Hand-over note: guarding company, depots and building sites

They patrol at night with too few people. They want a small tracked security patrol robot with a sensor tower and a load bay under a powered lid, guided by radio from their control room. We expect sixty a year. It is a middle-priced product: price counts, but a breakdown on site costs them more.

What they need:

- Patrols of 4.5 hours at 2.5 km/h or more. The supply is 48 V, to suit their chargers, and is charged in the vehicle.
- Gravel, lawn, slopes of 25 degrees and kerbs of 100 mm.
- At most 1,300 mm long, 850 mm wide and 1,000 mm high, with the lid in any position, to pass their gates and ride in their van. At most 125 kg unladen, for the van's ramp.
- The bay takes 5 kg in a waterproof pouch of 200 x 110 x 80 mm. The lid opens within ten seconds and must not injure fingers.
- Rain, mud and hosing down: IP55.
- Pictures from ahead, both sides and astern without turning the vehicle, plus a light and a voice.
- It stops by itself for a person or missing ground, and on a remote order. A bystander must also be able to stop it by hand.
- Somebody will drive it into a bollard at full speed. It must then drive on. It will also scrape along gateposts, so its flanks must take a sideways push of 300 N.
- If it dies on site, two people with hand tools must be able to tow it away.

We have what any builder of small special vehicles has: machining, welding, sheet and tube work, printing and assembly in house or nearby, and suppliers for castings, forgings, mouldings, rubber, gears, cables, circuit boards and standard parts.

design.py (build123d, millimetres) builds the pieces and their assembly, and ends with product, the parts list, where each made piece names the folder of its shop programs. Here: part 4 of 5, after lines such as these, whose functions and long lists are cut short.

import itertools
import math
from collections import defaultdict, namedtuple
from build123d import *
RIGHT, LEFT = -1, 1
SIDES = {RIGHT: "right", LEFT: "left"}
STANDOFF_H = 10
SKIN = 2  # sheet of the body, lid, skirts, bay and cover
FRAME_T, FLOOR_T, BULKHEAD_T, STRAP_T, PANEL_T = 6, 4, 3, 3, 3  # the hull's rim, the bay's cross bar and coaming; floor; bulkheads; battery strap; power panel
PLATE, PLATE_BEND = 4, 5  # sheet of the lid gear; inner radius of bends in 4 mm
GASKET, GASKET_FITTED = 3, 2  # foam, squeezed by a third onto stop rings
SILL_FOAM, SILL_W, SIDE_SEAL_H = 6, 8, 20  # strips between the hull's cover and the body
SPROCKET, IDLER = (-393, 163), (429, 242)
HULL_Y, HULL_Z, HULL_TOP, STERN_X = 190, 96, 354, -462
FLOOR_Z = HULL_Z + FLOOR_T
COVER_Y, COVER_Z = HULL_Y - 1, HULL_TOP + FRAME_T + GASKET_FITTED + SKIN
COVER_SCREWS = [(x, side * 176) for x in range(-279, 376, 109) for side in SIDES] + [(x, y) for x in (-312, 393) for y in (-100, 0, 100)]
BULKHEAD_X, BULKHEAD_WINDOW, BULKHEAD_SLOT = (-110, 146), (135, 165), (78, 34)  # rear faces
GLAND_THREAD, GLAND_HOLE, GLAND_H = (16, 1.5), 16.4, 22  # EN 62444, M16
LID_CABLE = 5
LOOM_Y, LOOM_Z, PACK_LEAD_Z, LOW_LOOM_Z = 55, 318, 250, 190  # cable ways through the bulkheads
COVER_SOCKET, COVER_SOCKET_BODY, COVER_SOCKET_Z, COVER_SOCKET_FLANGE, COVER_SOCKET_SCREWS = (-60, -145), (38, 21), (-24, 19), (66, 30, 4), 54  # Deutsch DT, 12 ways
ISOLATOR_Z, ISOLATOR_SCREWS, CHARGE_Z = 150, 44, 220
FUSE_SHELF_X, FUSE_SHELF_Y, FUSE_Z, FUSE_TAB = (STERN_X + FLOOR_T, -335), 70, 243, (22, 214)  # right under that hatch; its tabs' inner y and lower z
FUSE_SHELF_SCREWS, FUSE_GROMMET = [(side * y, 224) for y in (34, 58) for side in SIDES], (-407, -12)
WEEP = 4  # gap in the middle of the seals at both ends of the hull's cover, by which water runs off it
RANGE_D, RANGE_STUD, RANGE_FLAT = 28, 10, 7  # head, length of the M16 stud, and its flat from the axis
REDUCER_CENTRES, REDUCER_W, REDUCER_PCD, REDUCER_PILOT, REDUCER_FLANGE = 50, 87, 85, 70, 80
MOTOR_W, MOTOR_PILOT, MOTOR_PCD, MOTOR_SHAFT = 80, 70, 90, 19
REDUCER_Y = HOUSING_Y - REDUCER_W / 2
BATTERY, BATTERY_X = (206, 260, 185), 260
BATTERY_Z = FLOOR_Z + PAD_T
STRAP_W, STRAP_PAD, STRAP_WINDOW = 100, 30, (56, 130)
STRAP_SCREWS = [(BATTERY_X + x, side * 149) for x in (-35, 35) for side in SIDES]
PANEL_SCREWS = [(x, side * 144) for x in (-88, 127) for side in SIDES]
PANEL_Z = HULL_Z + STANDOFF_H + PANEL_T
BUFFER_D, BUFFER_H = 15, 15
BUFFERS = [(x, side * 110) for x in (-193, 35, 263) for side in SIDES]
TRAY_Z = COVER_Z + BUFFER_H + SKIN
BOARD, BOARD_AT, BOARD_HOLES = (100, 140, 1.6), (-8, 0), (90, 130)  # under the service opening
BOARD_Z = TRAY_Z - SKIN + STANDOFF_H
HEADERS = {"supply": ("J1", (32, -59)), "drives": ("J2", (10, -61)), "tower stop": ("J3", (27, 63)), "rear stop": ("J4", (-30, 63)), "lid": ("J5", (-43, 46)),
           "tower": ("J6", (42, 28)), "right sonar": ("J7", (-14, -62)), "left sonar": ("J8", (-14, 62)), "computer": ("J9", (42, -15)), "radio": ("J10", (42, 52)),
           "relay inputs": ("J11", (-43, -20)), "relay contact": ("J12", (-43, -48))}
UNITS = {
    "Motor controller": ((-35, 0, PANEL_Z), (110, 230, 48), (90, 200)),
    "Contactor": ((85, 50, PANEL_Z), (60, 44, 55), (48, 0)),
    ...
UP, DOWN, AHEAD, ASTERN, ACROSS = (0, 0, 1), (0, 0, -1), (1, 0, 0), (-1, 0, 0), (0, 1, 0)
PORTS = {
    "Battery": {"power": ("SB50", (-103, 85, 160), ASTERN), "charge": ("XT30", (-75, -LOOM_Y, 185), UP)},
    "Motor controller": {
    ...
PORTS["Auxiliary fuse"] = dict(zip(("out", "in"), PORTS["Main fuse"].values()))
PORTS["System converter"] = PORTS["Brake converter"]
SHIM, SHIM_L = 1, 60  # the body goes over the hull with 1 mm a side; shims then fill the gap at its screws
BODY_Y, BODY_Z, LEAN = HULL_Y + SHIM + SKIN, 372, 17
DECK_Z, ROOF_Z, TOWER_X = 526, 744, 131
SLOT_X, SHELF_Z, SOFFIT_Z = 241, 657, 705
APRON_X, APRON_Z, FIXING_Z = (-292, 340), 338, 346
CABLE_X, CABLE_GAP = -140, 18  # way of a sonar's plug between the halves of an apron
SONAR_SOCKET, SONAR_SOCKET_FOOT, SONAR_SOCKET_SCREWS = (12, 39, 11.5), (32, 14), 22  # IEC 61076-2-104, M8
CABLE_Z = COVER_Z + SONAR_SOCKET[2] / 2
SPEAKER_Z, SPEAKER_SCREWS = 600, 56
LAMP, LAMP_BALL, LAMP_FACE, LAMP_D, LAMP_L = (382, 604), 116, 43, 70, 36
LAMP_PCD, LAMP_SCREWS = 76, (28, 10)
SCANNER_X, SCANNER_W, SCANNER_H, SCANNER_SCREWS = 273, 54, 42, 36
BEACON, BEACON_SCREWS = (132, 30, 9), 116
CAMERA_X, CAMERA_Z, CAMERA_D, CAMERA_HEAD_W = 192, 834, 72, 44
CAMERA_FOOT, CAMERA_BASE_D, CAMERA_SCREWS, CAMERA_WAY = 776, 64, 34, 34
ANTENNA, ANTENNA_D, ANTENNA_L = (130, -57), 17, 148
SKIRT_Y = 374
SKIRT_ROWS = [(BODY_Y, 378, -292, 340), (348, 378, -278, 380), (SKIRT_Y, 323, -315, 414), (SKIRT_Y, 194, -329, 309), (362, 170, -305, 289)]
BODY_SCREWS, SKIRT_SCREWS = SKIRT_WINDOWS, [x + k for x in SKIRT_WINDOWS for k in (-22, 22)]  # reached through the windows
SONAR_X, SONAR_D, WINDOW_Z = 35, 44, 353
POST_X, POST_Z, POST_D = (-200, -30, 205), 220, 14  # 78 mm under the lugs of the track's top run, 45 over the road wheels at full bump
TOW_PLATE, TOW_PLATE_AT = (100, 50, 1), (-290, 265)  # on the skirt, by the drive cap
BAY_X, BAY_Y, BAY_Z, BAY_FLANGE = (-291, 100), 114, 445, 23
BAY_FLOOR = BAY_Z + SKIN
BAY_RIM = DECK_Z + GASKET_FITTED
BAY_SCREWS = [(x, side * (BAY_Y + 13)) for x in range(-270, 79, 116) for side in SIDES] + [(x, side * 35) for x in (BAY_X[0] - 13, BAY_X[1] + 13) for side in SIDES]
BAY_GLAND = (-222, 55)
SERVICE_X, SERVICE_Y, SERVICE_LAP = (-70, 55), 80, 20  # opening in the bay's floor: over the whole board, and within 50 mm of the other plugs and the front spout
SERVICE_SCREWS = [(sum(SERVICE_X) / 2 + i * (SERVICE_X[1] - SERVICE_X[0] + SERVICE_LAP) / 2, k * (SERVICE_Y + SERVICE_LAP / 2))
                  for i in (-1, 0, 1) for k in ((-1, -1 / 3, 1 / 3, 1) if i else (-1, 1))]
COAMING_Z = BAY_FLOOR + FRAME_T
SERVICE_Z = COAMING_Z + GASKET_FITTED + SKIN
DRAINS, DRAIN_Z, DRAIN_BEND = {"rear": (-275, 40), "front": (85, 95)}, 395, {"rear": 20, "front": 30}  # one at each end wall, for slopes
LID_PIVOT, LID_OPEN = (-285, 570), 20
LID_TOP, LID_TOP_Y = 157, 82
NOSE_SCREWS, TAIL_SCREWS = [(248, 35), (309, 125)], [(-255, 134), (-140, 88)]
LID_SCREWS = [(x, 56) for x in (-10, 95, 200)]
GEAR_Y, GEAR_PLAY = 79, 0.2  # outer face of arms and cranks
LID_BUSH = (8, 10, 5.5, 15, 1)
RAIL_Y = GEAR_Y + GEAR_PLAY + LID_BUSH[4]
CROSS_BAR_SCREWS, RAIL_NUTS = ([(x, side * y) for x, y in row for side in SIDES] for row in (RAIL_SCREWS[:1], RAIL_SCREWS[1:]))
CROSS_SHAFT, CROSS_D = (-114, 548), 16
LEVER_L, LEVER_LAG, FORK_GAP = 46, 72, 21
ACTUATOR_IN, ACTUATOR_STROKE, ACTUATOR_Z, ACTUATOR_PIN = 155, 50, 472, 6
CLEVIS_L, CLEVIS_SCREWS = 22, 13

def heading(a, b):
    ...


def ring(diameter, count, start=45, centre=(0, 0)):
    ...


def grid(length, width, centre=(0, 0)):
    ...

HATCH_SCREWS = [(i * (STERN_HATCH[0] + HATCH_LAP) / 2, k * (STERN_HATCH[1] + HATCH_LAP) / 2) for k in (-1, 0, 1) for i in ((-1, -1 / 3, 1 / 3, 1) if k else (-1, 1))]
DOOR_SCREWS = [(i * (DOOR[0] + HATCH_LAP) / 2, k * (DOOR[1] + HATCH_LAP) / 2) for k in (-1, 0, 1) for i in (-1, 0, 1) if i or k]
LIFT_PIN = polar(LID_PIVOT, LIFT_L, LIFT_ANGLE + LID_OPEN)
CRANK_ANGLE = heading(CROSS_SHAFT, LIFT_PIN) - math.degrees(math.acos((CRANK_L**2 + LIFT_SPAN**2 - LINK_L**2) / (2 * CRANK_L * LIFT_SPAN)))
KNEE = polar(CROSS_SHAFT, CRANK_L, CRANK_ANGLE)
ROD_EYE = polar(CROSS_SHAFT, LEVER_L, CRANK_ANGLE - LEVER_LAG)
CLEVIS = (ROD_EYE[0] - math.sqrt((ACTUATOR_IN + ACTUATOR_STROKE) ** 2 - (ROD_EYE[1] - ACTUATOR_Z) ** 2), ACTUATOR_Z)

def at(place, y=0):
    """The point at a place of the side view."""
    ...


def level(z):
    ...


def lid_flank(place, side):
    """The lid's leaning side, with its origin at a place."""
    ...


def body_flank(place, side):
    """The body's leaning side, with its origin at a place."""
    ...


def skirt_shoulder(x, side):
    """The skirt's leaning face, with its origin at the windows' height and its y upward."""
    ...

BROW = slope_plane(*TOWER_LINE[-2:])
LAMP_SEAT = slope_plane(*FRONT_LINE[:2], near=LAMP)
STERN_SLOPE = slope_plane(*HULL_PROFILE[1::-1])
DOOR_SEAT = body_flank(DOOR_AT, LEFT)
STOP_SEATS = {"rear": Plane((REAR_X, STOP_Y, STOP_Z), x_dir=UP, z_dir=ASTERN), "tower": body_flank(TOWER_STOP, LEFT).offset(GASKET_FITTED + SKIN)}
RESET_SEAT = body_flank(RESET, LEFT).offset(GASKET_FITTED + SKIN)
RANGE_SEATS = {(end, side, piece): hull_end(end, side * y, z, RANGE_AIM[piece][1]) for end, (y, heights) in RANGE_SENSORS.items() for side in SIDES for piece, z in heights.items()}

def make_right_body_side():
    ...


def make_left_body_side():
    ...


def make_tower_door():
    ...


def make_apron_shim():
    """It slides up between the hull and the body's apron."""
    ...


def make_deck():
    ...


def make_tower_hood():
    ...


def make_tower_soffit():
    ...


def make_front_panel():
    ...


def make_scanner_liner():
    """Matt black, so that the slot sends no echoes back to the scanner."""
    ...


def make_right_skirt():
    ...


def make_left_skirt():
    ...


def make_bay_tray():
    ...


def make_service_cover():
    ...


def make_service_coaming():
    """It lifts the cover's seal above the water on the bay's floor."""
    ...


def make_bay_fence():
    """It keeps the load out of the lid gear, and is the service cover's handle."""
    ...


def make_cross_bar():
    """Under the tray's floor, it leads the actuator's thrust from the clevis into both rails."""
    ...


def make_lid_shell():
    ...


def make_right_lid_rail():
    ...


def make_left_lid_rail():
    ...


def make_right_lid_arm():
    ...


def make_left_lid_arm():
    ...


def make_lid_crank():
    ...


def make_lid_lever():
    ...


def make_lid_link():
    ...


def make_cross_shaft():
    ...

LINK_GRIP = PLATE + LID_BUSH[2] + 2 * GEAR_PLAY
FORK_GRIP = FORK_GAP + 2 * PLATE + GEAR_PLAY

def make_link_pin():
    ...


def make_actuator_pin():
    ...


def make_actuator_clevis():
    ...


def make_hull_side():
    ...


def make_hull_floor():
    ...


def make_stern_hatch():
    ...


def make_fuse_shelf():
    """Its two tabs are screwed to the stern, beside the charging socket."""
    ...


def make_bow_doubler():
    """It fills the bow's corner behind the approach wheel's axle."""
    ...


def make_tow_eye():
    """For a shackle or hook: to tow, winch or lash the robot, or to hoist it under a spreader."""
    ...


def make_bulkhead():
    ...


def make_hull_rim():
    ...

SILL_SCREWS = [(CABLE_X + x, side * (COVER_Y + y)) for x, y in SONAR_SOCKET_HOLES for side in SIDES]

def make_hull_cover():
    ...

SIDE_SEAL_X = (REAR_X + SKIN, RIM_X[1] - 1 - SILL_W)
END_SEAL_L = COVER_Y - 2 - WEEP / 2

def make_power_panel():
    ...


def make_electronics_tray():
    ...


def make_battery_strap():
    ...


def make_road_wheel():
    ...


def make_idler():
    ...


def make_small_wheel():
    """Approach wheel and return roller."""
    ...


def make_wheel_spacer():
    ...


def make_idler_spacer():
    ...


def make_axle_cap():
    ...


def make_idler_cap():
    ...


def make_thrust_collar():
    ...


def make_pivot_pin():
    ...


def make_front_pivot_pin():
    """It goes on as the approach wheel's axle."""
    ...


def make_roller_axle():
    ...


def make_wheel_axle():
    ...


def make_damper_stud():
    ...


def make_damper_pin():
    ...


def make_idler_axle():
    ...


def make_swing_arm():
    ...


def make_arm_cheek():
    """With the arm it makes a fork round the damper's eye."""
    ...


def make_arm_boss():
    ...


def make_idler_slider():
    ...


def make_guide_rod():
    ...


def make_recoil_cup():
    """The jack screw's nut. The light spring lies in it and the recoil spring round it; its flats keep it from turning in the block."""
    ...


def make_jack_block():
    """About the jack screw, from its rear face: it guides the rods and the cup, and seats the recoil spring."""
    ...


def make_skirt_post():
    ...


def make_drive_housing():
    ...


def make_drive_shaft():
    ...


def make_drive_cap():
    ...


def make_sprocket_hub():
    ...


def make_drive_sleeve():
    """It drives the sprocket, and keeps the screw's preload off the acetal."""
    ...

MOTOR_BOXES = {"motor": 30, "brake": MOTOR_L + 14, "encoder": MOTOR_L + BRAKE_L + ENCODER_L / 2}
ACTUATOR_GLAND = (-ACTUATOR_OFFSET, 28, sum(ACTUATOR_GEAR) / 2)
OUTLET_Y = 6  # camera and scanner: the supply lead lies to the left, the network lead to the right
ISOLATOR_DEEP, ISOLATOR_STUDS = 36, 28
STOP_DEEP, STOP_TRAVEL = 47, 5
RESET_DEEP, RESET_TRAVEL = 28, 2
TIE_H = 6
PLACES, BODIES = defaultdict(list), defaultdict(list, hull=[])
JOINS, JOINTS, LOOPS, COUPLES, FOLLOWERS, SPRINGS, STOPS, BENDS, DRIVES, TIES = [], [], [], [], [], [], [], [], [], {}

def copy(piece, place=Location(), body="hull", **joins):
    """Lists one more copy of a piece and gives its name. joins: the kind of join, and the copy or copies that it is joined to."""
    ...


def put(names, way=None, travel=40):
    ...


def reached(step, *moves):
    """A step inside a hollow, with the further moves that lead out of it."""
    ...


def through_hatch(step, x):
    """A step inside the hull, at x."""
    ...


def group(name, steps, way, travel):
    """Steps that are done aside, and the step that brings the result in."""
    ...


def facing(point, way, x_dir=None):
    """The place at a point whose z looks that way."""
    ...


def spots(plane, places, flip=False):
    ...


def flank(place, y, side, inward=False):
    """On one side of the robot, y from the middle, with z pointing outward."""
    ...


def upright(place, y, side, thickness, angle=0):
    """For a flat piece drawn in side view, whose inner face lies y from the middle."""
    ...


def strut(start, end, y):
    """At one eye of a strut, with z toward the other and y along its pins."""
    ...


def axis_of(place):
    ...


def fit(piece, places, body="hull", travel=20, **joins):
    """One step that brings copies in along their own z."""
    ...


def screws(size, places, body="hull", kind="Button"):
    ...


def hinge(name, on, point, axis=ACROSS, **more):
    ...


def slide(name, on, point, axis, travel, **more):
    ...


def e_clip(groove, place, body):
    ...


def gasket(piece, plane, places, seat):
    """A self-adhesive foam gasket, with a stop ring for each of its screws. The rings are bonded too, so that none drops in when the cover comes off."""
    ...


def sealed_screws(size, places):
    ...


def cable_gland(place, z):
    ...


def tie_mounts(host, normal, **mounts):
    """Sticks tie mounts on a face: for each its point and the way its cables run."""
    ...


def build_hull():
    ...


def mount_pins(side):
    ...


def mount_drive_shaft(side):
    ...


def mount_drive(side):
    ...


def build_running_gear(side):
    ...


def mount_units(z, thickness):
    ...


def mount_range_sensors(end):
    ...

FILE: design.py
def mount_fuse_shelf():
    shelf, under = copy("Fuse shelf"), FUSE_Z - PANEL_T
    steps = [put(shelf), fit("Clinch nut M4", spots(Plane.YZ.offset(FUSE_SHELF_X[0] + PANEL_T), FUSE_SHELF_SCREWS), press=shelf), fit("Grommet", [Pos(*FUSE_GROMMET, FUSE_Z)]),
             *mount_units(FUSE_Z, PANEL_T), tie_mounts(shelf, DOWN, **{f"{name}_shelf": ((-350, side * UNITS["Main fuse"][0][1], under), ASTERN) for side, name in SIDES.items()})]
    aside, lowered = group("fuse shelf", steps, AHEAD, 170)
    return [aside, reached(lowered, (0, 0, 200)), sealed_screws("M4x12", spots(Plane.YZ.offset(STERN_X), FUSE_SHELF_SCREWS, flip=True))]


def build_power():
    stern = lambda z, x=STERN_X: facing((x, 0, z), ASTERN, ACROSS)
    socket, top = stern(CHARGE_Z, STERN_X + FLOOR_T), BATTERY_Z + BATTERY[2]
    knob = hinge("isolator knob", "hull", (STERN_X, 0, ISOLATOR_Z), AHEAD, range=[0, 90])
    controller, (contactor, contactor_size, _) = UNITS["Motor controller"][1], UNITS["Contactor"]
    strap = copy("Battery strap", Pos(BATTERY_X, 0, 0))
    pads = [copy("Strap pad", Pos(BATTERY_X, side * (BATTERY[1] - STRAP_PAD - 8) / 2, top + GASKET_FITTED - GASKET), glue=strap) for side in SIDES]
    return [through_hatch(put([copy("Isolator", stern(ISOLATOR_Z)), copy("Isolator spindle", stern(ISOLATOR_Z), knob)], AHEAD), STERN_X),
            fit("Isolator knob", [stern(ISOLATOR_Z)], knob, press="Isolator spindle-1"),  # a catch inside the knob keeps it on
            screws("M5x10", spots(Plane(stern(ISOLATOR_Z)), grid(ISOLATOR_SCREWS, 0))),
            through_hatch(put(copy("Charge socket", socket), AHEAD), STERN_X), fit("Charge socket nut", [stern(CHARGE_Z)]), fit("Charge socket cap", [socket]),
            *mount_range_sensors("stern"), *mount_range_sensors("bow"),
            reached(tie_mounts("Hull floor-1", UP, keel=((-200, 0, FLOOR_Z), ASTERN), stern=((-345, 0, FLOOR_Z), ASTERN),
                               rear_bilge=((-345, 52, FLOOR_Z), AHEAD), bilge=((-200, 52, FLOOR_Z), AHEAD)), (65, 0, 0), (0, 0, 280)),
            *mount_fuse_shelf(),
            *group("power panel", [put(copy("Power panel", Pos(0, 0, PANEL_Z - PANEL_T))), *mount_units(PANEL_Z, PANEL_T),
                                   tie_mounts("Motor controller-1", UP, junction=((8, 0, PANEL_Z + controller[2]), ASTERN)),
                                   tie_mounts("Motor controller-1", ACROSS, controller=((-45, controller[1] / 2, 140), AHEAD)),
                                   tie_mounts("Contactor-1", AHEAD, range_bus=((contactor[0] + contactor_size[0] / 2, contactor[1], 150), (0, -1, 0)))], UP, 280),
            screws("M5x10", spots(level(PANEL_Z), PANEL_SCREWS)),
            fit("Battery pad", [Pos(BATTERY_X + k * (STRAP_W / 2 + 1), 0, FLOOR_Z) for k in (-1, 1)], travel=280, glue="Hull floor-1"),
            fit("Battery", [Pos(BATTERY_X, 0, BATTERY_Z)], travel=280),
            *group("battery strap", [put(strap), put(pads, DOWN, 200)], UP, 280),
            screws("M5x10", spots(level(HULL_Z + STANDOFF_H + STRAP_T), STRAP_SCREWS))]


def shut(piece, seal, face, places, fittings=()):
    """A hatch goes onto its opening, with its gasket and what else it carries."""
    seat = face.offset(GASKET_FITTED)
    hatch, underside = copy(piece, Location(seat)), Plane(seat.origin, x_dir=seat.x_dir, z_dir=-seat.z_dir)
    return [*group(piece.lower(), [put(hatch), *gasket(seal, underside, places, hatch), *fittings], seat.z_dir, 60), sealed_screws("M4x12", spots(seat.offset(SKIN), places))]


def build_cover():
    cover, tray = copy("Hull cover", Pos(0, 0, COVER_Z - SKIN)), copy("Electronics tray", Pos(0, 0, TRAY_Z - SKIN))
    buffers = [put([copy("Buffer plate", Pos(*p, COVER_Z)), copy("Buffer rubber", Pos(*p, COVER_Z)), copy("Buffer plate", facing((*p, COVER_Z + BUFFER_H), DOWN))], UP) for p in BUFFERS]
    posts = grid(*BOARD_HOLES, BOARD_AT)
    sills = [copy("Side seal", upright((0, 0), COVER_Y - SILL_FOAM, side, SILL_FOAM), glue=cover) for side in SIDES]
    ends = [copy("End seal", Pos(x, side * (END_SEAL_L + WEEP) / 2, COVER_Z), glue=cover) for x in (SIDE_SEAL_X[0] - SILL_W / 2, SIDE_SEAL_X[1] + SILL_W / 2) for side in SIDES]
    flange = grid(COVER_SOCKET_SCREWS, 0, COVER_SOCKET)
    sockets = [fit("Clinch nut M4", spots(level(COVER_Z - SKIN), flange, flip=True), press=cover), fit("Cover socket", [Pos(*COVER_SOCKET, COVER_Z)], travel=40),
               screws("M4x10", spots(level(COVER_Z + COVER_SOCKET_FLANGE[2]), flange)), fit("Sonar socket", [facing((CABLE_X, side * COVER_Y, COVER_Z), UP, (side, 0, 0)) for side in SIDES])]
    return [*gasket("Hull gasket", level(HULL_TOP + FRAME_T), COVER_SCREWS, "Hull rim-1"),
            *group("hull cover", [put(cover), *sockets, *buffers, sealed_screws("M4x6", spots(level(COVER_Z - SKIN), BUFFERS + SILL_SCREWS, flip=True)), put(sills, UP), put(ends, UP)], UP, 40),
            sealed_screws("M5x12", spots(level(COVER_Z), COVER_SCREWS)),
            *group("electronics", [put(tray), fit("Standoff M3", spots(level(TRAY_Z - SKIN), posts), press=tray), *mount_units(TRAY_Z, SKIN),
                                   fit("Interface board", [Pos(*BOARD_AT, BOARD_Z)]), screws("M3x6", spots(level(BOARD_Z + BOARD[2]), posts)),
                                   tie_mounts(tray, UP, rear_stop=((-160, 95, TRAY_Z), ASTERN), **{f"{name}_tray": ((-75, side * 106, TRAY_Z), AHEAD) for side, name in SIDES.items()})], UP, 40),
            screws("M4x6", spots(level(TRAY_Z), BUFFERS))]


def mount_stop_button(name, *moves):
    seat = STOP_SEATS[name]
    place, head = Location(seat), slide(f"{name} stop button", "hull", seat.origin, -seat.z_dir, (0, STOP_TRAVEL))  # it latches, and a twist lets it go
    return [put([copy("Stop button body", place), copy("Stop button head", place, head)], seat.z_dir),
            *(reached(put(copy(f"Stop button {part}", place), -seat.z_dir, 30), *moves) for part in ("nut", "contacts"))]


def shut_tower():
    """The door's buttons are fitted and wired on the bench; it is plugged in and shut once the tower is wired."""
    place, head = Location(RESET_SEAT), slide("reset button", "hull", RESET_SEAT.origin, -RESET_SEAT.z_dir, (0, RESET_TRAVEL))
    buttons = [*mount_stop_button("tower"), put([copy("Reset button body", place), copy("Reset button head", place, head)], RESET_SEAT.z_dir),
               fit("Reset button nut", spots(RESET_SEAT.offset(-SKIN), [(0, 0)], flip=True), travel=30),
               tie_mounts("Tower door-1", -DOOR_SEAT.z_dir, door=(DOOR_SEAT.from_local_coords((45, 0, GASKET_FITTED)), tuple(DOOR_SEAT.y_dir)))]
    return shut("Tower door", "Door seal", DOOR_SEAT, DOOR_SCREWS, buttons)


TOWER_TIES = {"tower": (55, 548), "tower_top": (48, 660), "tower_side": (70, 660), "aerial": (82, 548), "camera": (-60, 548), "camera_top": (-50, 650), "lidar": (-90, 548)}  # y, z
LAMP_BACK = Plane(at(LAMP) + Vector(LAMP_FACE - LAMP_L, 0, 0), x_dir=ACROSS, z_dir=AHEAD)


def build_body():
    right, left = copy("Right body side"), copy("Left body side")  # TIG corner welds, dressed before painting
    deck, front = copy("Deck", weld=[right, left]), copy("Front panel", weld=[right, left])
    hood = copy("Tower hood", weld=[right, left, deck])
    soffit = copy("Tower soffit", weld=[right, left, hood, front])
    # Lamp housing, plinth, cowl and liner are screwed down on a sealant that does not set; it is listed as glue
    plinth = copy("Camera plinth", glue=hood)
    lamp, roof, back = copy("Lamp housing", glue=front), level(ROOF_Z - SKIN), Plane((TOWER_X, 0, SPEAKER_Z), x_dir=ACROSS, z_dir=AHEAD)
    head = Pos(CAMERA_X, 0, CAMERA_Z)
    pan = hinge("camera pan", "hull", head.position, UP, range=[-170, 170])
    tilt = hinge("camera tilt", pan, head.position, (0, -1, 0), range=[-20, 90])
    camera = [copy("Camera base", Pos(CAMERA_X, 0, CAMERA_FOOT)), copy("Camera yoke", head, pan), copy("Camera head", head, tilt), copy("Camera window", head, tilt),
              *(copy("Camera hub cap", flank((CAMERA_X, CAMERA_Z), CAMERA_D / 2 - 6, side), pan) for side in SIDES)]
    DRIVES.extend([{"joint": pan, "by": camera[:2], "rated": 0.3, "peak": 0.5, "speed": 60}, {"joint": tilt, "by": camera[1:3], "rated": 0.2, "peak": 0.35, "speed": 40}])
    nuts = [copy("Clinch nut M4", place, press=deck) for place in spots(level(DECK_Z - SKIN), BAY_SCREWS, flip=True)]
    steps = [put(right), *group("deck", [put(deck), reached(put(nuts, DOWN, 10), (40, 0, 0))], ACROSS, 40), put(front, ACROSS),
             *group("tower hood", [put(hood), fit("Clinch nut M4", spots(BROW.offset(-SKIN), grid(BEACON_SCREWS, 0), flip=True), travel=10, press=hood)], ACROSS, 40),
             put(soffit, ACROSS, 220),
             *group("left body side", [put(left), fit("Clinch nut M4", spots(DOOR_SEAT.offset(-SKIN), DOOR_SCREWS, flip=True), press=left)], ACROSS, 40),
             put(copy("Prow rib", glue=front), AHEAD),  # polyurethane adhesive
             fit("Antenna", [Pos(*ANTENNA, ROOF_Z)]), reached(fit("Antenna nut", spots(roof, [ANTENNA], flip=True)), (40, 0, 0), (0, 0, -ROOF_Z)),
             put(plinth, UP), put(copy("Camera cowl", glue=plinth), UP), put(camera, UP), screws("M4x40", spots(roof, grid(CAMERA_SCREWS, CAMERA_SCREWS, (CAMERA_X, 0)), flip=True)),
             put(copy("Scanner liner", glue=front), AHEAD, 100), put(copy("Scanner", Pos(SCANNER_X, 0, SHELF_Z + SKIN)), AHEAD, 100),
             screws("M4x10", spots(level(SHELF_Z - SKIN), grid(SCANNER_SCREWS, SCANNER_SCREWS, (SCANNER_X, 0)), flip=True)),
             *group("searchlight", [put(lamp), fit("Insert", spots(LAMP_SEAT, ring(LAMP_PCD, 3, 30), flip=True), press=lamp), fit("Searchlight", [Location(LAMP_BACK)], travel=50),
                                    screws("M4x10", spots(LAMP_BACK.offset(-4), grid(*LAMP_SCREWS), flip=True))], LAMP_SEAT.z_dir, 30),
             screws("M4x8", spots(LAMP_SEAT.offset(-SKIN), ring(LAMP_PCD, 3, 30), flip=True)),
             fit("Speaker", [Location(back.offset(SKIN))]), screws("M4x10", spots(back, grid(SPEAKER_SCREWS, SPEAKER_SCREWS), flip=True)),
             reached(tie_mounts(hood, AHEAD, **{name: ((TOWER_X + SKIN, *place), UP) for name, place in TOWER_TIES.items()}), (20, 0, 0), (0, 0, -ROOF_Z)),
             reached(tie_mounts(hood, DOWN, brow=((232, 42, ROOF_Z - SKIN), AHEAD)), (-20, 0, 0), (0, 0, -ROOF_Z)),
             reached(tie_mounts(front, DOWN, shelf=((255, 60, SHELF_Z - SKIN), AHEAD)), (0, 0, -ROOF_Z)),
             reached(tie_mounts(left, -DOOR_SEAT.z_dir, stop=(body_flank((150, 455), LEFT).offset(-SKIN).origin, AHEAD)), (0, 0, -ROOF_Z)),
             *mount_stop_button("rear", (0, 0, -ROOF_Z)), fit("Beacon", [Location(BROW)]), screws("M4x10", spots(BROW.offset(5), grid(BEACON_SCREWS, 0)))]
    aside, lowered = group("body", steps, AHEAD, 12)  # the nose is hooked under the hull's bow
    shims = [copy("Apron shim", upright((x, FIXING_Z), HULL_Y, side, SHIM)) for x in BODY_SCREWS for side in SIDES]
    return [aside, reached(lowered, (0, 0, 200)), put(shims, DOWN, 18), *(screws("M5x10", [flank((x, FIXING_Z), BODY_Y, side) for x in BODY_SCREWS]) for side in SIDES)]


def mount_skirt(side):
    skirt, seat = copy(f"{SIDES[side].title()} skirt"), skirt_shoulder(SONAR_X, side)
    steps = [put(skirt), put(copy("Tow plate", upright(TOW_PLATE_AT, SKIRT_Y, side, TOW_PLATE[2]), glue=skirt), (0, side, 0)), fit("Sonar", [Location(seat)]), fit("Sonar nut", spots(seat.offset(-SKIN), [(0, 0)], flip=True), travel=10),
             tie_mounts(skirt, DOWN, **{f"{SIDES[side]}_{name}": ((x, side * y, SKIRT_ROWS[0][1] - SKIN), way)
                                        for name, x, y, way in (("outer", SONAR_X, 295, (0, -side, 0)), ("inner", 0, 230, ASTERN))})]
    return [*group(f"{SIDES[side]} skirt", steps, (0, side, 0), 200), screws("M5x12", [flank((x, FIXING_Z), BODY_Y + SKIN, side) for x in SKIRT_SCREWS]),
            screws("M6x12", [flank((x, POST_Z), SKIRT_Y, side) for x in POST_X])]


def build_lid():
    lid = Location(at(LID_PIVOT), (0, -LID_OPEN, 0))
    ram = strut(CLEVIS, ROD_EYE, 0)
    hinge("lid", "hull", at(LID_PIVOT), range=[0, LID_OPEN])  # 6 N m at least, five times what its weight asks; 8 s a stroke; the actuator's limit switches end it
    hinge("cross shaft", "hull", at(CROSS_SHAFT))
    hinge("lid actuator", "hull", at(CLEVIS))
    slide("lid actuator rod", "lid actuator", at(ROD_EYE), axis_of(ram), (-ACTUATOR_STROKE, 0))
    LOOPS.append({"between": ["lid actuator rod", "cross shaft"], "at": list(at(ROD_EYE)), "axis": list(ACROSS)})
    # Rails, clevis and cross bar are bedded in sealant round their holes in the tray's floor, and all their screws seal; it is listed as glue
    tray, shaft = copy("Bay tray"), copy("Cross shaft", flank(CROSS_SHAFT, 0, RIGHT), "cross shaft")
    steps = [put(shaft)]
    for piece, y, angle in (("Lid lever", FORK_GAP / 2, CRANK_ANGLE - LEVER_LAG), ("Lid crank", GEAR_Y - PLATE, CRANK_ANGLE)):  # TIG fillet welds, in a jig
        steps += [put(copy(piece, upright(CROSS_SHAFT, y, side, PLATE, angle), "cross shaft", weld=shaft), (0, side, 0), 90) for side in SIDES]
    for side, name in SIDES.items():
        out, inward = (0, side, 0), (0, -side, 0)
        link_y = GEAR_Y - PLATE - GEAR_PLAY - LID_BUSH[4]
        body = hinge(f"{name} lid link", "cross shaft", at(KNEE, side * link_y))
        LOOPS.append({"between": [body, "lid"], "at": list(at(LIFT_PIN, side * link_y)), "axis": list(ACROSS)})
        link, rail = copy("Lid link", upright(KNEE, link_y - PLATE, side, PLATE, heading(KNEE, LIFT_PIN)), body), copy(f"{name.title()} lid rail", glue=tray)
        pin = lambda place, owner: [put(copy("Link pin", place, owner), -axis_of(place), 16), e_clip(6, place * Pos(0, 0, LINK_GRIP), owner)]
        steps += [*group(body, [put(link), fit("Lid bush", [flank(p, link_y, side) for p in (KNEE, LIFT_PIN)], body, press=link)], inward, 10),
                  *pin(flank(KNEE, GEAR_Y, side, True), "cross shaft"), put(copy(f"{name.title()} lid arm", lid, "lid"), out, 60), *pin(flank(LIFT_PIN, GEAR_Y, side, True), "lid"),
                  fit("Clinch nut M4", [lid * facing((x, side * y, LID_TOP - SKIN - PLATE), DOWN) for x, y in LID_SCREWS], "lid", press=f"{name.title()} lid arm-1"),
                  *group(f"{name} rail", [put(rail), fit("Lid bush", [flank(p, RAIL_Y, side, True) for p in (LID_PIVOT, CROSS_SHAFT)], press=rail)], out, 20),
                  *pin(flank(LID_PIVOT, GEAR_Y - PLATE, side), "lid")]
    actuator = [copy("Actuator housing", ram, "lid actuator"), copy("Actuator rod", ram * Pos(0, 0, ACTUATOR_STROKE), "lid actuator rod")]
    DRIVES.append({"joint": "lid actuator rod", "by": actuator[:2], "rated": 60, "peak": 60, "speed": 6, "brake": True})  # no brake, but a screw that locks itself
    steps += [put(actuator, -axis_of(ram), 60), put(copy("Actuator clevis", Pos(CLEVIS[0], 0, BAY_FLOOR), glue=tray), DOWN)]
    for eye, owner in ((ROD_EYE, "cross shaft"), (CLEVIS, "hull")):
        steps += [put(copy("Actuator pin", flank(eye, 0, RIGHT), owner), (0, -1, 0), 36), *(e_clip(5, flank(eye, FORK_GRIP / 2, side), owner) for side in SIDES)]
    corners = [Location((x, y, 0), 90 * k) for k, (x, y) in enumerate(((BAY_X[0], -BAY_Y), (BAY_X[1], -BAY_Y), (BAY_X[1], BAY_Y), (BAY_X[0], BAY_Y)))]
    spouts, feet = [copy("Drain spout", facing((*p, BAY_FLOOR), DOWN), glue=tray) for p in DRAINS.values()], level(BAY_FLOOR + PLATE)
    bay = [put(tray), fit("Clinch nut M5", spots(level(BAY_Z), RAIL_NUTS, flip=True), press=tray), fit("Clinch nut M4", spots(level(BAY_Z), SERVICE_SCREWS, flip=True), press=tray),
           {"put": [copy("Corner sealant", corner, glue=tray) for corner in corners], "in_place": "poured"}, put(spouts, DOWN), *cable_gland(BAY_GLAND, BAY_FLOOR),
           fit("Service coaming", [Pos(0, 0, BAY_FLOOR)], glue=tray),
           *group("lid gear", steps, UP, 120), put(copy("Cross bar", Pos(0, 0, BAY_Z - FRAME_T), glue=tray), DOWN), sealed_screws("M5x12", spots(feet, RAIL_NUTS + CROSS_BAR_SCREWS)),
           sealed_screws("M6x16", spots(level(BAY_Z - FRAME_T), grid(0, CLEVIS_SCREWS, (CLEVIS[0], 0)), flip=True))]
    # The front hose goes in through the body's wall, and is pushed on and clipped through the service opening beside its spout.
    # The rear one is clipped on at the bench, and its end is led out through the wall as the bay goes down; here it is listed with the other
    hoses = [copy(piece, press=spout) for piece, spout in zip(("Drain hose", "Front drain hose"), spouts)]
    clips = [copy("Hose clip", facing((*p, BAY_FLOOR - 3 * SKIN), DOWN, ASTERN), crimp=tube) for p, tube in zip(DRAINS.values(), hoses)]
    drains = [{"put": names, "in_place": "threaded"} for names in (hoses, clips)]
    over_rim = lambda step, rise=86: reached(step | {"travel": rise}, (28, 0, 0), (0, 300, 0))
    cover = copy("Service cover", Pos(0, 0, SERVICE_Z - SKIN))
    tilted = [{"group": "service cover", "steps": [put(cover), put(copy("Bay fence", weld=cover), UP)]},  # TIG stitches
              {"put": ["@service cover"], "turn": {"at": [SERVICE_X[0] - SERVICE_LAP, 0, SERVICE_Z + 53], "axis": list(ACROSS), "angle": -40}, "path": [[8, 0, 0], [0, 0, 72], [0, 300, 0]]}]
    service = [*map(over_rim, gasket("Service seal", level(COAMING_Z), SERVICE_SCREWS, "Service coaming-1")), *tilted, over_rim(sealed_screws("M4x16", spots(level(SERVICE_Z), SERVICE_SCREWS)), 94)]
    hood = [put(copy("Lid shell", lid, "lid"))]
    for piece, places, way in (("Lid nose", NOSE_SCREWS, 1), ("Lid tail", TAIL_SCREWS, -1)):
        end = copy(piece, lid, "lid")
        seats = [[lid * Location(lid_flank(p, side)) for p in places] for side in SIDES]
        inserts = [fit("Insert", [seat * Pos(0, 0, -SKIN - 0.05) for seat in row], "lid", press=end) for row in seats]
        hood += [*group(piece.lower(), [put(end), *inserts], Plane(lid).x_dir * way, 240), *(screws("M4x8", row, "lid") for row in seats)]
    return [*gasket("Bay seal", level(DECK_Z), BAY_SCREWS, "Deck-1"), *group("bay", bay, UP, 110),
            reached(sealed_screws("M4x10", spots(level(BAY_RIM + SKIN), BAY_SCREWS)), (-60, 0, 0)), *drains, *service,
            *group("lid", hood, axis_of(lid), 180), screws("M4x10", [lid * Pos(x, side * y, LID_TOP) for x, y in LID_SCREWS for side in SIDES], "lid")]


def both(build):
    return [step for side in SIDES for step in build(side)]


ORDER = [*build_hull(), *both(mount_pins), *both(mount_drive_shaft), *both(mount_drive), *both(build_running_gear), *build_power(),
         *shut("Stern hatch", "Stern seal", STERN_SLOPE, HATCH_SCREWS), *build_cover(), *build_body(), *shut_tower(), *both(mount_skirt), *build_lid()]


# ---------------------------------------------------------------- wiring
# 48 V, 40 A fuse, all in 10 mm2: battery, pack socket and main fuse under the stern hatch, isolator, contactor, motor controller (battery lead, stern loom, fuse links, controller link).
# It carries 33 A at most without end. The pack's BMS trips before this fuse, and resets itself; with the pack's back-up fuse it guards the sleeved lead up to the socket.
# With that plug pulled, both fuses are dead. The charging socket goes to the BMS.
# 48 V, 7.5 A: from behind the isolator through the auxiliary fuse to both converters (stern loom).
# 24 V, 3 A: brake converter, through a contact of the safety relay, to the controller's logic, gate drivers and brake outputs (cover loom, tray loom).
# 12 V, 10 A: system converter to the interface board (cover loom, tray loom), which fuses each branch and makes 5 V and 3.3 V.
# Each track motor (11 A, 20 A peak), its brake and its absolute encoder, which also commutates it: a channel of the motor controller (motor looms), which takes its orders over CAN.
# Stop buttons: two channels through both buttons to the safety relay (stop leads, relay leads). One contact cuts the lid and the contactor's coil, the other the 24 V:
# the bridges then neither drive nor feed back, and the brakes fall in, whatever the firmware does and even if the contactor has welded.
# The relay stays off until the reset button is pressed, through the contactor's mirror contact. The board drops it too, on a remote order or a silent CAN bus.
# Lid actuator: reversing relays on the board (lid lead). Sonars: inputs of the board (sonar cables, sonar leads).
# End sonars and drop sensors: the range unit (bow and stern sensor looms), on 24 V ahead of the relay's contact and on CAN (cover loom). The board drops the relay
# when the unit reports an obstacle within 0.5 m or no ground in the way of travel, or falls silent, or a track stalls: from 0.92 m/s it stops in 0.25 m on the level.
# Camera, scanner, searchlight and beacon: 12 V from the board (tower loom), through plug pairs behind the tower's door and their own leads.
# Camera, scanner and radio: Ethernet to the computer, which also drives the speaker.
# Over CAN the computer slows the tracks to 0.1 m/s for anything that scanner or end sonars see in the way within 1 m.

HARNESSES = []


def harness(name, after, ends, runs, holds=None, **cores):
    HARNESSES.append({"name": name, "after": after, "ends": ends, "holds": holds or {}, "runs": runs, **cores})


def port(unit, name, out=None, stacked=False):
    """A socket of a boxed unit; or one of its studs, which the wire leaves toward out."""
    kind, place, way = PORTS[unit][name]
    seat = PLACES[unit][0] * facing(place, way) * Pos(0, 0, 1.5 * stacked)
    point, way = seat.position, axis_of(seat)
    return {"on": f"{unit}-1", "by": kind, "at": list(point), "out": list(out or way), "row": list(way if out else ACROSS), "keyed": "by label"}


def terminal(on, point, out, by="lead", **more):
    return {"on": on, "by": by, "at": list(point), "out": list(out), **more}


def inline(mate, by, point, out, row=ACROSS):
    """One plug of a pair that hangs in the line."""
    return {"by": by, "at": list(point), "out": list(out), "row": list(row), "mates": mate, "keyed": "by label"}


def header(name, **more):
    return {"board": "Interface board-1", "ref": HEADERS[name][0], **more}


def ties(aside=0, **bundles):
    """Cable ties on the mounts of these names, round bundles of these diameters; two leads that share a mount lie aside, to the right and left."""
    holds = {}
    for name, d in bundles.items():
        mount, point, normal, along = TIES[name]
        holds[name] = {"tie": mount, "at": list(point + normal * (TIE_H + d / 2) + Vector(0, aside * d / 2)), "along": list(along)}
    return holds


def fork(point, along):
    return {"at": list(point), "along": list(along)}


def covered(cover, *via):
    return {"via": list(via), "cover": cover}


def straight(start, end, size, amps, **nets):
    """Wires from pin to like pin: for each net its colour."""
    return [[net.replace("PLUS_", "+"), f"{start}.{pin}", f"{end}.{pin}", f"{size} {colour}", amps] for pin, (net, colour) in enumerate(nets.items(), 1)]


def isolator_stud(side, out, stacked=False):
    return terminal("Isolator-1", (STERN_X + ISOLATOR_DEEP + 1.5 * stacked, side * ISOLATOR_STUDS / 2, ISOLATOR_Z), out, "ring M5", row=list(AHEAD))


def stop_contacts(name):
    back = STOP_SEATS[name].offset(-STOP_DEEP)
    pins = {str(pin): list(back.from_local_coords(p)) for pin, p in enumerate(grid(10, 28), 1)}
    return terminal(f"Stop button contacts-{list(STOP_SEATS).index(name) + 1}", back.origin, -back.z_dir, "ferrule", pins=pins)


HEAVY, DRIVE_AMPS = "10 mm2 silicone", 33
harness("Controller link", "@power panel", {"contactor": port("Contactor", "out", ASTERN), "plus": port("Motor controller", "plus", AHEAD)},
        [["contactor", 46, "plus"]], wires=[["+48V_DRIVE", "contactor.1", "plus.1", f"{HEAVY} red", DRIVE_AMPS]])

ENCODER_CORES = {"5V": "red", "0V": "black", "CLOCK": "green", "NCLOCK": "yellow", "DATA": "white", "NDATA": "brown", "SCREEN": "grey"}
for number, (side, name) in enumerate(SIDES.items(), 1):
    outlet = lambda box: (SPROCKET[0] + REDUCER_FLANGE + MOTOR_BOXES[box], side * (REDUCER_Y - 13), SPROCKET[1] + REDUCER_CENTRES + MOTOR_W / 2 + 8)
    harness(f"{name.title()} motor loom", "@power panel",
            {**{box: terminal(f"Motor {part}-{number}", outlet(box), (0, -side, 0)) for box, part in zip(MOTOR_BOXES, ("stator", "brake", "encoder"))},
             **{f"{box}_plug": port("Motor controller", f"{name} {box}") for box in MOTOR_BOXES}},
            [covered("braid", "motor", 175, "rear"), ["brake", 110, [-201, side * 80, 285], "rear"], covered("braid", "rear", 80, "front"),
             ["front", 170, "motor_plug"], ["front", 180, "brake_plug"],
             ["encoder", 315, [-165, side * 60, 285], [BULKHEAD_X[0], side * (LOOM_Y - 2), LOOM_Z - 7], [-45, side * LOOM_Y, 250], "encoder_plug"]],
            {"rear": fork((BULKHEAD_X[0] - 50, side * LOOM_Y, LOOM_Z + 4), AHEAD), "front": fork((BULKHEAD_X[0] + 25, side * LOOM_Y, LOOM_Z + 4), AHEAD)},
            wires=[*straight("motor", "motor_plug", "AWG14 silicone", 11, **{f"{phase}{number}": colour for phase, colour in zip("UVW", ("brown", "black", "grey"))}),
                   *straight("brake", "brake_plug", "AWG22", 0.5, **{f"BRAKE{number}_A": "yellow", f"BRAKE{number}_B": "blue"})],
            cables=[{"kind": "8x0.14 screened twisted-pair cable", "d": 5, "from": "encoder", "to": "encoder_plug",
                     "cores": [[f"ENC{number}_{net}", str(pin), str(pin), colour, 0.1]
                               for pin, (net, colour) in enumerate(ENCODER_CORES.items(), 1)]}])

harness("Battery lead", "@battery strap", {"pack": port("Battery", "power"), "socket": port("Pack socket", "pack")},
        [covered("braid", "pack", 480, [BULKHEAD_X[0], 0, PACK_LEAD_Z], [-210, 0, 215], "socket")],
        wires=straight("pack", "socket", HEAVY, DRIVE_AMPS, PLUS_48V_PACK="red", GND="black"))
socket_back = Vector(port("Pack socket", "pack")["at"]) - Vector(UNITS["Pack socket"][1][0], 0)

harness("Stern loom", "@battery strap",
        {"pack_minus": terminal("Pack socket-1", socket_back - Vector(0, 8), ASTERN), "isolator": isolator_stud(RIGHT, DOWN), "contactor": port("Contactor", "in", ACROSS),
         "return": port("Motor controller", "minus", ACROSS), "pack": port("Battery", "charge"),
         "socket": terminal("Charge socket-1", (STERN_X + SKIN + 12, 0, CHARGE_Z), AHEAD, "solder", row=list(ACROSS), pitch=11),
         "auxiliary": port("Auxiliary fuse", "out", ACROSS), "minus": port("Motor controller", "minus", AHEAD, stacked=True),
         "brake": port("Brake converter", "in"), "system": port("System converter", "in")},
        [["return", 215, [32, 115, 190], [52, 50, 208], "junction"], ["contactor", 195, [97, 75, 200], [80, 25, 208], "junction"],
         ["pack", 170, [BULKHEAD_X[1], -LOOM_Y, LOOM_Z], "charge", 165, "junction"], covered("braid", "junction", 255, [BULKHEAD_X[0], 0, LOW_LOOM_Z], "keel", 150, "stern"),
         ["stern", 100, "isolator"], ["stern", 105, "rise"], ["rise", 65, "socket"], ["rise", 105, [*FUSE_GROMMET, FUSE_Z], "auxiliary"], ["rise", 98, [*FUSE_GROMMET, FUSE_Z], "pack_minus"],
         ["junction", 65, "joint"], ["minus", 145, [40, 50, 185], "joint"], ["joint", 80, "brake"], ["joint", 120, "system"]],
        {"joint": fork((60, -25, 182), (0.7, -0.7, 0)), "rise": fork((-398, -6, 185), UP), **ties(junction=13, charge=6, keel=14, stern=14)},
        wires=[["GND", "pack_minus.1", "return.1", f"{HEAVY} black", DRIVE_AMPS], ["+48V", "isolator.1", "contactor.1", f"{HEAVY} red", DRIVE_AMPS],
               *straight("socket", "pack", "AWG16 silicone", 8, CHARGE="red", CHARGE_RETURN="black"),
               *([net, f"{stud}.1", f"{unit}.{pin}", f"AWG18 {colour}", amps] for unit, amps in (("brake", 1), ("system", 2))
                 for net, stud, pin, colour in (("+48V_AUX", "auxiliary", 1, "orange"), ("GND", "minus", 2, "black")))])
harness("Socket link", "@fuse shelf", {"socket": terminal("Pack socket-1", socket_back + Vector(0, 8), ASTERN), "fuse": port("Main fuse", "in", (0, -1, 0))},
        [["socket", 51, "fuse"]], wires=straight("socket", "fuse", HEAVY, DRIVE_AMPS, PLUS_48V_PACK="red"))
for side, fuse, fuse_stud, net, amps in ((LEFT, "Main fuse", "out", "+48V_FUSED", DRIVE_AMPS), (RIGHT, "Auxiliary fuse", "in", "+48V", 3)):
    harness(f"{fuse} link", "@fuse shelf", {"isolator": isolator_stud(side, (0, side * 0.45, 0.9), stacked=side == RIGHT), "fuse": port(fuse, fuse_stud, AHEAD)},
            [["fuse", 120, [FUSE_SHELF_X[1] + 25, UNITS[fuse][0][1], FUSE_Z + 6], f"{SIDES[side]}_shelf", 125, "isolator"]], ties(**{f"{SIDES[side]}_shelf": 7}),
            wires=[[net, "isolator.1", "fuse.1", f"{HEAVY} red", amps]])


def range_loom(end, runs, holds):
    """Three wires from each of the four sensors at one end of the hull to the range unit."""
    ends = {}
    for (where, side, piece), seat in RANGE_SEATS.items():
        if where == end:
            on = f"{piece}-{[place.position for place in PLACES[piece]].index(seat.origin) + 1}"
            ends[f"{SIDES[side]}_{piece.split()[1]}"] = terminal(on, seat.offset(-RANGE_STUD).origin, -seat.z_dir, "JST PH 3", row=list(seat.y_dir), keyed="by label")
    harness(f"{end.title()} sensor loom", "@power panel", {"unit": port("Range unit", end), **ends}, runs, holds,
            wires=[[net, f"unit.{3 * k + pin}", f"{name}.{pin}", f"AWG26 {colour}", 0.05] for k, name in enumerate(ends)
                   for pin, net, colour in ((1, "RANGE_5V", "red"), (2, "GND", "black"), (3, f"{end}_{name}".upper(), "white"))])


range_loom("bow", [*(covered("twisted", f"{name}_{kind}", length, f"bow_{name}") for name, length in (("right", 90), ("left", 55)) for kind in ("sonar", "sensor")),
                   covered("sleeve", "bow_right", 170, "bow_left", 125, [365, 158, 195], "front_wall", 95, "wall", 165, [BULKHEAD_X[1], 140, 188], "unit")],
           ties(bow_right=4, bow_left=6, front_wall=6, wall=6))
range_loom("stern", [*(covered("twisted", *run) for run in (("right_sonar", 65, "transom"), ("right_sensor", 100, "transom"), ("left_sonar", 75, "joint"), ("left_sensor", 50, "joint"))),
                     covered("sleeve", "transom", 100, "joint", 75, "rear_bilge", 150, "bilge", 195, [BULKHEAD_X[0], 120, 138], "controller", 145, [40, 132, 165], "unit")],
           {"joint": fork((-405, 56, 140), (0.8, 0, -0.6)), **ties(transom=4, rear_bilge=6, bilge=6, controller=6)})

# Through the cover's socket, pin by pin: net, end in the hull, end on the tray, wire, amps
COVER_WIRES = [("+12V", "system.1", "supply.1", "AWG16 red", 5.5), ("GND", "system.2", "supply.2", "AWG16 black", 5.5),
               ("+24V", "range.5", "relay.1", "AWG20 yellow", 1.5), ("+24V_SAFE", "controller.1", "relay.2", "AWG20 orange", 1.5),
               ("COIL", "coil.1", "drives.1", "AWG22 violet", 0.35), ("GND", "coil.2", "drives.2", "AWG22 black", 0.35),
               ("MIRROR", "coil.3", "drives.3", "AWG22 blue", 0.04), ("RESET_IN", "coil.4", "drives.4", "AWG22 white", 0.04),
               ("CANH", "range.7", "drives.5", "AWG22 yellow", 0.05), ("CANL", "range.8", "drives.6", "AWG22 green", 0.05)]
cover_mouth, cover_back = ((*COVER_SOCKET, COVER_Z + z) for z in COVER_SOCKET_Z)
harness("Cover loom", "@battery strap",  # its loop lets the cover rise 200 mm, for a hand to pull the plug
        {"system": port("System converter", "out"), "brake": port("Brake converter", "out"), "controller": port("Motor controller", "supply"), "range": port("Range unit", "bus"),
         "coil": port("Contactor", "coil"), "bus": port("Motor controller", "bus"), "cover": terminal("Cover socket-1", cover_mouth, DOWN, "Deutsch 12", row=list(AHEAD))},
        [["brake", 70, "joint"], ["controller", 70, "joint"], ["coil", 155, "joint"], ["joint", 115, "riser"], ["system", 125, "riser"], covered("twisted", "bus", 145, "riser"),
         covered("twisted", "range", 75, "range_bus", 205, [110, -50, 205], "joint"), covered("braid", "riser", 350, [50, -130, 310], [10, -90, 280], [-40, -120, 250], "cover")],
        {"joint": fork((45, -85, 198), (0, -1, 0)), **ties(riser=8, range_bus=6)},
        wires=[*([net, end, f"cover.{pin}", wire, amps] for pin, (net, end, _, wire, amps) in enumerate(COVER_WIRES, 1)),
               *straight("brake", "range", "AWG20", 1.6, PLUS_24V="yellow", GND="black"), ["GND", "range.6", "controller.2", "AWG20 black", 1.5],
               ["CANH", "bus.1", "range.3", "AWG22 yellow", 0.05], ["CANL", "bus.2", "range.4", "AWG22 green", 0.05]])
harness("Tray loom", "@electronics",
        {"cover": terminal("Cover socket-1", cover_back, UP, row=list(AHEAD), pitch=3.2), "supply": header("supply"), "drives": header("drives"), "relay": port("Safety relay", "brakes")},
        [["cover", 57, "joint"], ["joint", 115, "supply"], ["joint", 95, "drives"], ["joint", 70, "relay"]], {"joint": fork((-50, -115, 425), (0.3, 0.95, 0))},
        wires=[[net, f"cover.{pin}", end, wire, amps] for pin, (net, _, end, wire, amps) in enumerate(COVER_WIRES, 1)])
harness("Relay input lead", "@electronics", {"board": header("relay inputs"), "relay": port("Safety relay", "inputs")}, [["board", 55, "relay"]],
        wires=straight("board", "relay", "AWG24", 0.2, PLUS_12V_STOP="red", RELAY="black", STOP_A0="yellow", STOP_A2="green", STOP_B0="orange", STOP_B2="brown", RESET_OUT="blue", RESET_IN="white"))
harness("Relay contact lead", "@electronics", {"board": header("relay contact"), "relay": port("Safety relay", "contactor")}, [["board", 55, "relay"]],
        wires=[["+12V_DRIVE", "board.1", "relay.1", "AWG20 red", 1.4], ["+12V_SAFE", "board.3", "relay.2", "AWG20 violet", 1.4]])

harness("Computer lead", "@electronics", {"board": header("computer"), "computer": port("Computer", "supply")}, [covered("twisted", "board", 80, "computer")],
        wires=straight("board", "computer", "AWG22", 1.7, PLUS_12V_PC="red", GND="black", CANH="yellow", CANL="green"))
harness("Radio lead", "@electronics", {"board": header("radio"), "radio": port("Radio", "supply")}, [["board", 110, [75, 56, 428], "radio"]],
        wires=straight("board", "radio", "AWG22", 0.5, PLUS_12V_PC="red", GND="black"))
harness("Navigation lead", "@electronics", {"computer": port("Computer", "navigation"), "unit": port("Navigation unit", "data")}, [covered("twisted", "computer", 65, "unit")],
        wires=straight("computer", "unit", "AWG26", 0.1, NAV_5V="red", NAV_TX="white", NAV_RX="green", GND="black"))
NETWORK = [{"kind": "Cat6 slim patch cable", "d": 3.8, "from": "computer", "to": "unit"}]
harness("Radio network", "@electronics", {"computer": port("Computer", "radio"), "unit": port("Radio", "network")}, [["computer", 100, [52, 40, 395], "unit"]], cables=NETWORK)

# The tower's units: copy, where and which way its lead leaves it, return net, amps, its side on the ties, and the way from its plug
TOWER_UNITS = {"camera": ("Camera base-1", (CAMERA_X, OUTLET_Y, CAMERA_FOOT), DOWN, "GND", 0.7, RIGHT, [46, "tower_top", 145]),
               "beacon": ("Beacon-1", BROW.origin, -BROW.z_dir, "BEACON", 0.25, LEFT, [46, "tower_top", 135, "brow", 120]),
               "scanner": ("Scanner-1", (SCANNER_X, OUTLET_Y, SHELF_Z + SKIN), DOWN, "GND", 0.2, RIGHT, [46, "tower_side", 150, [170, 62, 690], "shelf", 75]),
               "lamp": ("Searchlight-1", LAMP_BACK.origin, ASTERN, "LAMP", 0.5, LEFT, [46, "tower_side", 150, [170, 68, 690], "shelf", 175, [330, 5, 598]])}
TOWER_PAIRS = {name: (146, 43 + 11 * k, 604) for k, name in enumerate(TOWER_UNITS)}  # they hang in a row behind the door, between ties
for name, (on, point, out, back, amps, side, way) in TOWER_UNITS.items():
    harness(f"{name.title()} lead", "@body", {"plug": inline(f"Tower loom.{name}", "JST SM 2", TOWER_PAIRS[name], UP), "unit": terminal(on, point, out)},
            [covered("sleeve", "plug", *way, "unit")], ties(side, **{hold: 4 for hold in way if isinstance(hold, str)}),
            wires=straight("plug", "unit", "AWG22", amps, PLUS_12V_TOWER="red", **{back: "black"}))
harness("Tower loom", "@body", {"board": header("tower"), **{name: inline(f"{name.title()} lead.plug", "JST SM 2", point, DOWN) for name, point in TOWER_PAIRS.items()}},
        [covered("braid", "board", 230, [70, 32, 428], [125, 45, 440], "tower"), *(["tower", length, name] for name, length in zip(TOWER_PAIRS, (51, 46, 48, 57)))], ties(tower=7),
        wires=[[net, f"board.{2 * k + pin}", f"{name}.{pin}", f"AWG22 {colour}", TOWER_UNITS[name][4]] for k, name in enumerate(("camera", "scanner", "lamp", "beacon"))
               for pin, net, colour in ((1, "+12V_TOWER", "red"), (2, TOWER_UNITS[name][3], "black"))])
harness("Camera network", "@body", {"computer": port("Computer", "camera"), "unit": terminal("Camera base-1", (CAMERA_X, -OUTLET_Y, CAMERA_FOOT), DOWN)},
        [["computer", 220, [62, -62, 416], [100, -62, 436], "camera", 110, "camera_top", 160, [184, -12, 725], "unit"]], ties(camera=4, camera_top=4), cables=NETWORK)
harness("Scanner network", "@body", {"computer": port("Computer", "scanner"), "unit": terminal("Scanner-1", (SCANNER_X, -OUTLET_Y, SHELF_Z + SKIN), DOWN)},
        [["computer", 220, [62, -88, 416], [100, -88, 436], "lidar", 210, [215, -45, 600], "unit"]], ties(lidar=4), cables=NETWORK)
harness("Aerial lead", "@body", {"radio": port("Radio", "aerial"), "antenna": terminal("Antenna-1", (*ANTENNA, ROOF_Z - 9), DOWN)},
        [["radio", 205, [72, 48, 412], [100, 62, 430], "aerial", 270, [178, 60, 605], [175, 10, 655], [150, -30, 700], "antenna"]], ties(aerial=3), cables=[{"kind": "coax RG316", "d": 2.5, "from": "radio", "to": "antenna"}])
harness("Speaker lead", "@body", {"computer": port("Computer", "sound"), "speaker": terminal("Speaker-1", (TOWER_X + SKIN + 26, 0, SPEAKER_Z - 18), DOWN)},
        [covered("twisted", "computer", 230, [85, -36, 412], [110, -30, 436], "speaker")], wires=straight("computer", "speaker", "AWG24", 1, SOUND_A="white", SOUND_B="blue"))

harness("Rear stop lead", "@body", {"board": header("rear stop"), "button": stop_contacts("rear")}, [["board", 150, "rear_stop", 115, "button"]], ties(rear_stop=4),
        wires=straight("board", "button", "AWG22", 0.04, STOP_A1="yellow", STOP_A2="green", STOP_B1="orange", STOP_B2="brown"))
DOOR_PAIR, DOOR_WIRES = (215, 115, 480), {"STOP_A0": "yellow", "STOP_A1": "green", "STOP_B0": "orange", "STOP_B1": "brown", "RESET_OUT": "white", "MIRROR": "blue"}
harness("Tower stop lead", "@body", {"board": header("tower stop"), "door": inline("Door lead.plug", "JST SM 6", DOOR_PAIR, ASTERN)},
        [covered("sleeve", "board", 190, [70, 95, 428], "stop", 85, "door")], ties(stop=5), wires=straight("board", "door", "AWG22", 0.04, **DOOR_WIRES))
harness("Door lead", "@tower door",  # its loop lets the door come 150 mm off, for a hand to part the plugs
        {"plug": inline("Tower stop lead.door", "JST SM 6", DOOR_PAIR, AHEAD), "button": stop_contacts("tower") | {"after": "Reset button nut-1"},
         "reset": terminal("Reset button body-1", RESET_SEAT.offset(-RESET_DEEP).origin, -RESET_SEAT.z_dir)},
        [covered("sleeve", "plug", 275, [290, 70, 470], [300, 110, 440], "door"), ["door", 135, [255, 60, 590], "button"], ["door", 115, [245, 95, 550], "reset"]], ties(door=5),
        wires=[[net, f"plug.{pin}", f"button.{pin}" if pin < 5 else f"reset.{pin - 4}", f"AWG22 {colour}", 0.04] for pin, (net, colour) in enumerate(DOOR_WIRES.items(), 1)])

for number, (side, name) in enumerate(SIDES.items(), 1):
    seat, socket, cores = skirt_shoulder(SONAR_X, side), f"Sonar socket-{number}", {"+5V": "brown", "PING": "white", f"ECHO_{name[0].upper()}": "black", "GND": "blue"}
    harness(f"{name.title()} sonar lead", "@electronics", {"board": header(f"{name} sonar"), "socket": terminal(socket, (CABLE_X, side * (COVER_Y - SONAR_SOCKET[1]), CABLE_Z), (0, -side, 0))},
            [covered("sleeve", "socket", 95, [-120, side * 120, 390], f"{name}_tray", 85, "board")], ties(**{f"{name}_tray": 4}), wires=straight("board", "socket", "AWG26", 0.02, **cores))
    harness(f"{name.title()} sonar cable", f"@{name} skirt",  # its bow lets the skirt come 100 mm off, for a hand to undo the plug
            {"plug": terminal(socket, (CABLE_X, side * COVER_Y, CABLE_Z), (0, side, 0), "M8 4"), "sonar": terminal(f"Sonar-{number}", seat.offset(-6).origin, -seat.z_dir)},
            [["sonar", 67, f"{name}_outer", 85, f"{name}_inner", 190, [-100, side * 275, CABLE_Z], "plug"]], ties(**{f"{name}_{place}": 4 for place in ("outer", "inner")}),
            cables=[{"kind": "4x0.14 cable", "d": 3.9, "from": "sonar", "to": "plug", "cores": [[net, pin, pin, colour, 0.02] for pin, (net, colour) in zip("1243", cores.items())]}])

harness("Lid lead", "@bay", {"board": header("lid", fitted_in_place=True), "actuator": terminal("Actuator housing-1", (PLACES["Actuator housing"][0] * Pos(*ACTUATOR_GLAND)).position, ACROSS)},
        [["board", 215, [-140, 55, 420], "gland", 80, "actuator"]], {"gland": {"by": "Gland-1", "at": [*BAY_GLAND, BAY_FLOOR + GLAND_H - 5], "along": list(UP)}},
        cables=[{"kind": "2x0.5 flex cable", "d": LID_CABLE, "from": "board", "to": "actuator", "cores": [["LID_A", "1", "1", "red", 1], ["LID_B", "2", "2", "black", 1]]}])

# ---------------------------------------------------------------- show

SHOW = [{"move": {"lid actuator rod": 1 - ACTUATOR_STROKE}, "seconds": 1.5},
        {"move": {"right sprocket": 576, "left sprocket": 576, "camera pan": -100}, "seconds": 2.4, "steady": True},
        {"move": {"right sprocket": 792, "left sprocket": 360, "camera pan": 90, "camera tilt": 55}, "seconds": 1.6},
        {"move": {"lid actuator rod": 0, "camera pan": 0, "camera tilt": 0}, "seconds": 1.5}]

if __name__ == "__main__":
    def copies(name, piece):
        return [place * piece for place in PLACES[name]]

    assembly = Compound(children=[
        *copies("Hull side", make_hull_side()),  # Hull side
        *copies("Hull rim", make_hull_rim()),  # Hull rim
        *copies("Hull floor", make_hull_floor()),  # Hull floor
        *copies("Bulkhead", make_bulkhead()),  # Bulkhead
        *copies("Bow doubler", make_bow_doubler()),  # Bow doubler
        *copies("Tow eye", make_tow_eye()),  # Tow eye
        *copies("Swing arm", make_swing_arm()),  # Swing arm
        *copies("Arm cheek", make_arm_cheek()),  # Arm cheek
        *copies("Arm boss", make_arm_boss()),  # Arm boss
        *copies("Cross shaft", make_cross_shaft()),  # Cross shaft
        *copies("Lid crank", make_lid_crank()),  # Lid crank
        *copies("Lid lever", make_lid_lever()),  # Lid lever
        *copies("Lid link", make_lid_link()),  # Lid link
        *copies("Idler slider", make_idler_slider()),  # Idler slider
        *copies("Jack block", make_jack_block()),  # Jack block
        *copies("Recoil cup", make_recoil_cup()),  # Recoil cup
        *copies("Guide rod", make_guide_rod()),  # Guide rod
        *copies("Thrust collar", make_thrust_collar()),  # Thrust collar
        *copies("Sprocket hub", make_sprocket_hub()),  # Sprocket hub
        *copies("Drive cap", make_drive_cap()),  # Drive cap
        *copies("Roller axle", make_roller_axle()),  # Roller axle
        *copies("Wheel axle", make_wheel_axle()),  # Wheel axle
        *copies("Idler axle", make_idler_axle()),  # Idler axle
        *copies("Actuator pin", make_actuator_pin()),  # Actuator pin
        *copies("Pivot pin", make_pivot_pin()),  # Pivot pin
        *copies("Front pivot pin", make_front_pivot_pin()),  # Front pivot pin
        *copies("Damper stud", make_damper_stud()),  # Damper stud
        *copies("Damper pin", make_damper_pin()),  # Damper pin
        *copies("Drive shaft", make_drive_shaft()),  # Drive shaft
        *copies("Link pin", make_link_pin()),  # Link pin
        *copies("Drive sleeve", make_drive_sleeve()),  # Drive sleeve
        *copies("Right body side", make_right_body_side()),  # Right body side
        *copies("Left body side", make_left_body_side()),  # Left body side
        *copies("Deck", make_deck()),  # Deck
        *copies("Tower hood", make_tower_hood()),  # Tower hood
        *copies("Tower soffit", make_tower_soffit()),  # Tower soffit
        *copies("Tower door", make_tower_door()),  # Tower door
        *copies("Front panel", make_front_panel()),  # Front panel
        *copies("Right skirt", make_right_skirt()),  # Right skirt
        *copies("Left skirt", make_left_skirt()),  # Left skirt
        *copies("Bay tray", make_bay_tray()),  # Bay tray
        *copies("Service cover", make_service_cover()),  # Service cover
        *copies("Service coaming", make_service_coaming()),  # Service coaming
        *copies("Bay fence", make_bay_fence()),  # Bay fence
        *copies("Lid shell", make_lid_shell()),  # Lid shell
        *copies("Hull cover", make_hull_cover()),  # Hull cover
        *copies("Stern hatch", make_stern_hatch()),  # Stern hatch
        *copies("Apron shim", make_apron_shim()),  # Apron shim
        *copies("Scanner liner", make_scanner_liner()),  # Scanner liner
        *copies("Right lid rail", make_right_lid_rail()),  # Right lid rail
        *copies("Left lid rail", make_left_lid_rail()),  # Left lid rail
        *copies("Right lid arm", make_right_lid_arm()),  # Right lid arm
        *copies("Left lid arm", make_left_lid_arm()),  # Left lid arm
        *copies("Power panel", make_power_panel()),  # Power panel
        *copies("Fuse shelf", make_fuse_shelf()),  # Fuse shelf
        *copies("Electronics tray", make_electronics_tray()),  # Electronics tray
        *copies("Battery strap", make_battery_strap()),  # Battery strap
        *copies("Road wheel", make_road_wheel()),  # Road wheel
        *copies("Idler", make_idler()),  # Idler
        *copies("Small wheel", make_small_wheel()),  # Small wheel
        *copies("Axle cap", make_axle_cap()),  # Axle cap
        *copies("Idler cap", make_idler_cap()),  # Idler cap
        *copies("Drive housing", make_drive_housing()),  # Drive housing
        *copies("Skirt post", make_skirt_post()),  # Skirt post
        *copies("Actuator clevis", make_actuator_clevis()),  # Actuator clevis
        *copies("Wheel spacer", make_wheel_spacer()),  # Wheel spacer
        *copies("Idler spacer", make_idler_spacer()),  # Idler spacer
        *copies("Cross bar", make_cross_bar()),  # Cross bar
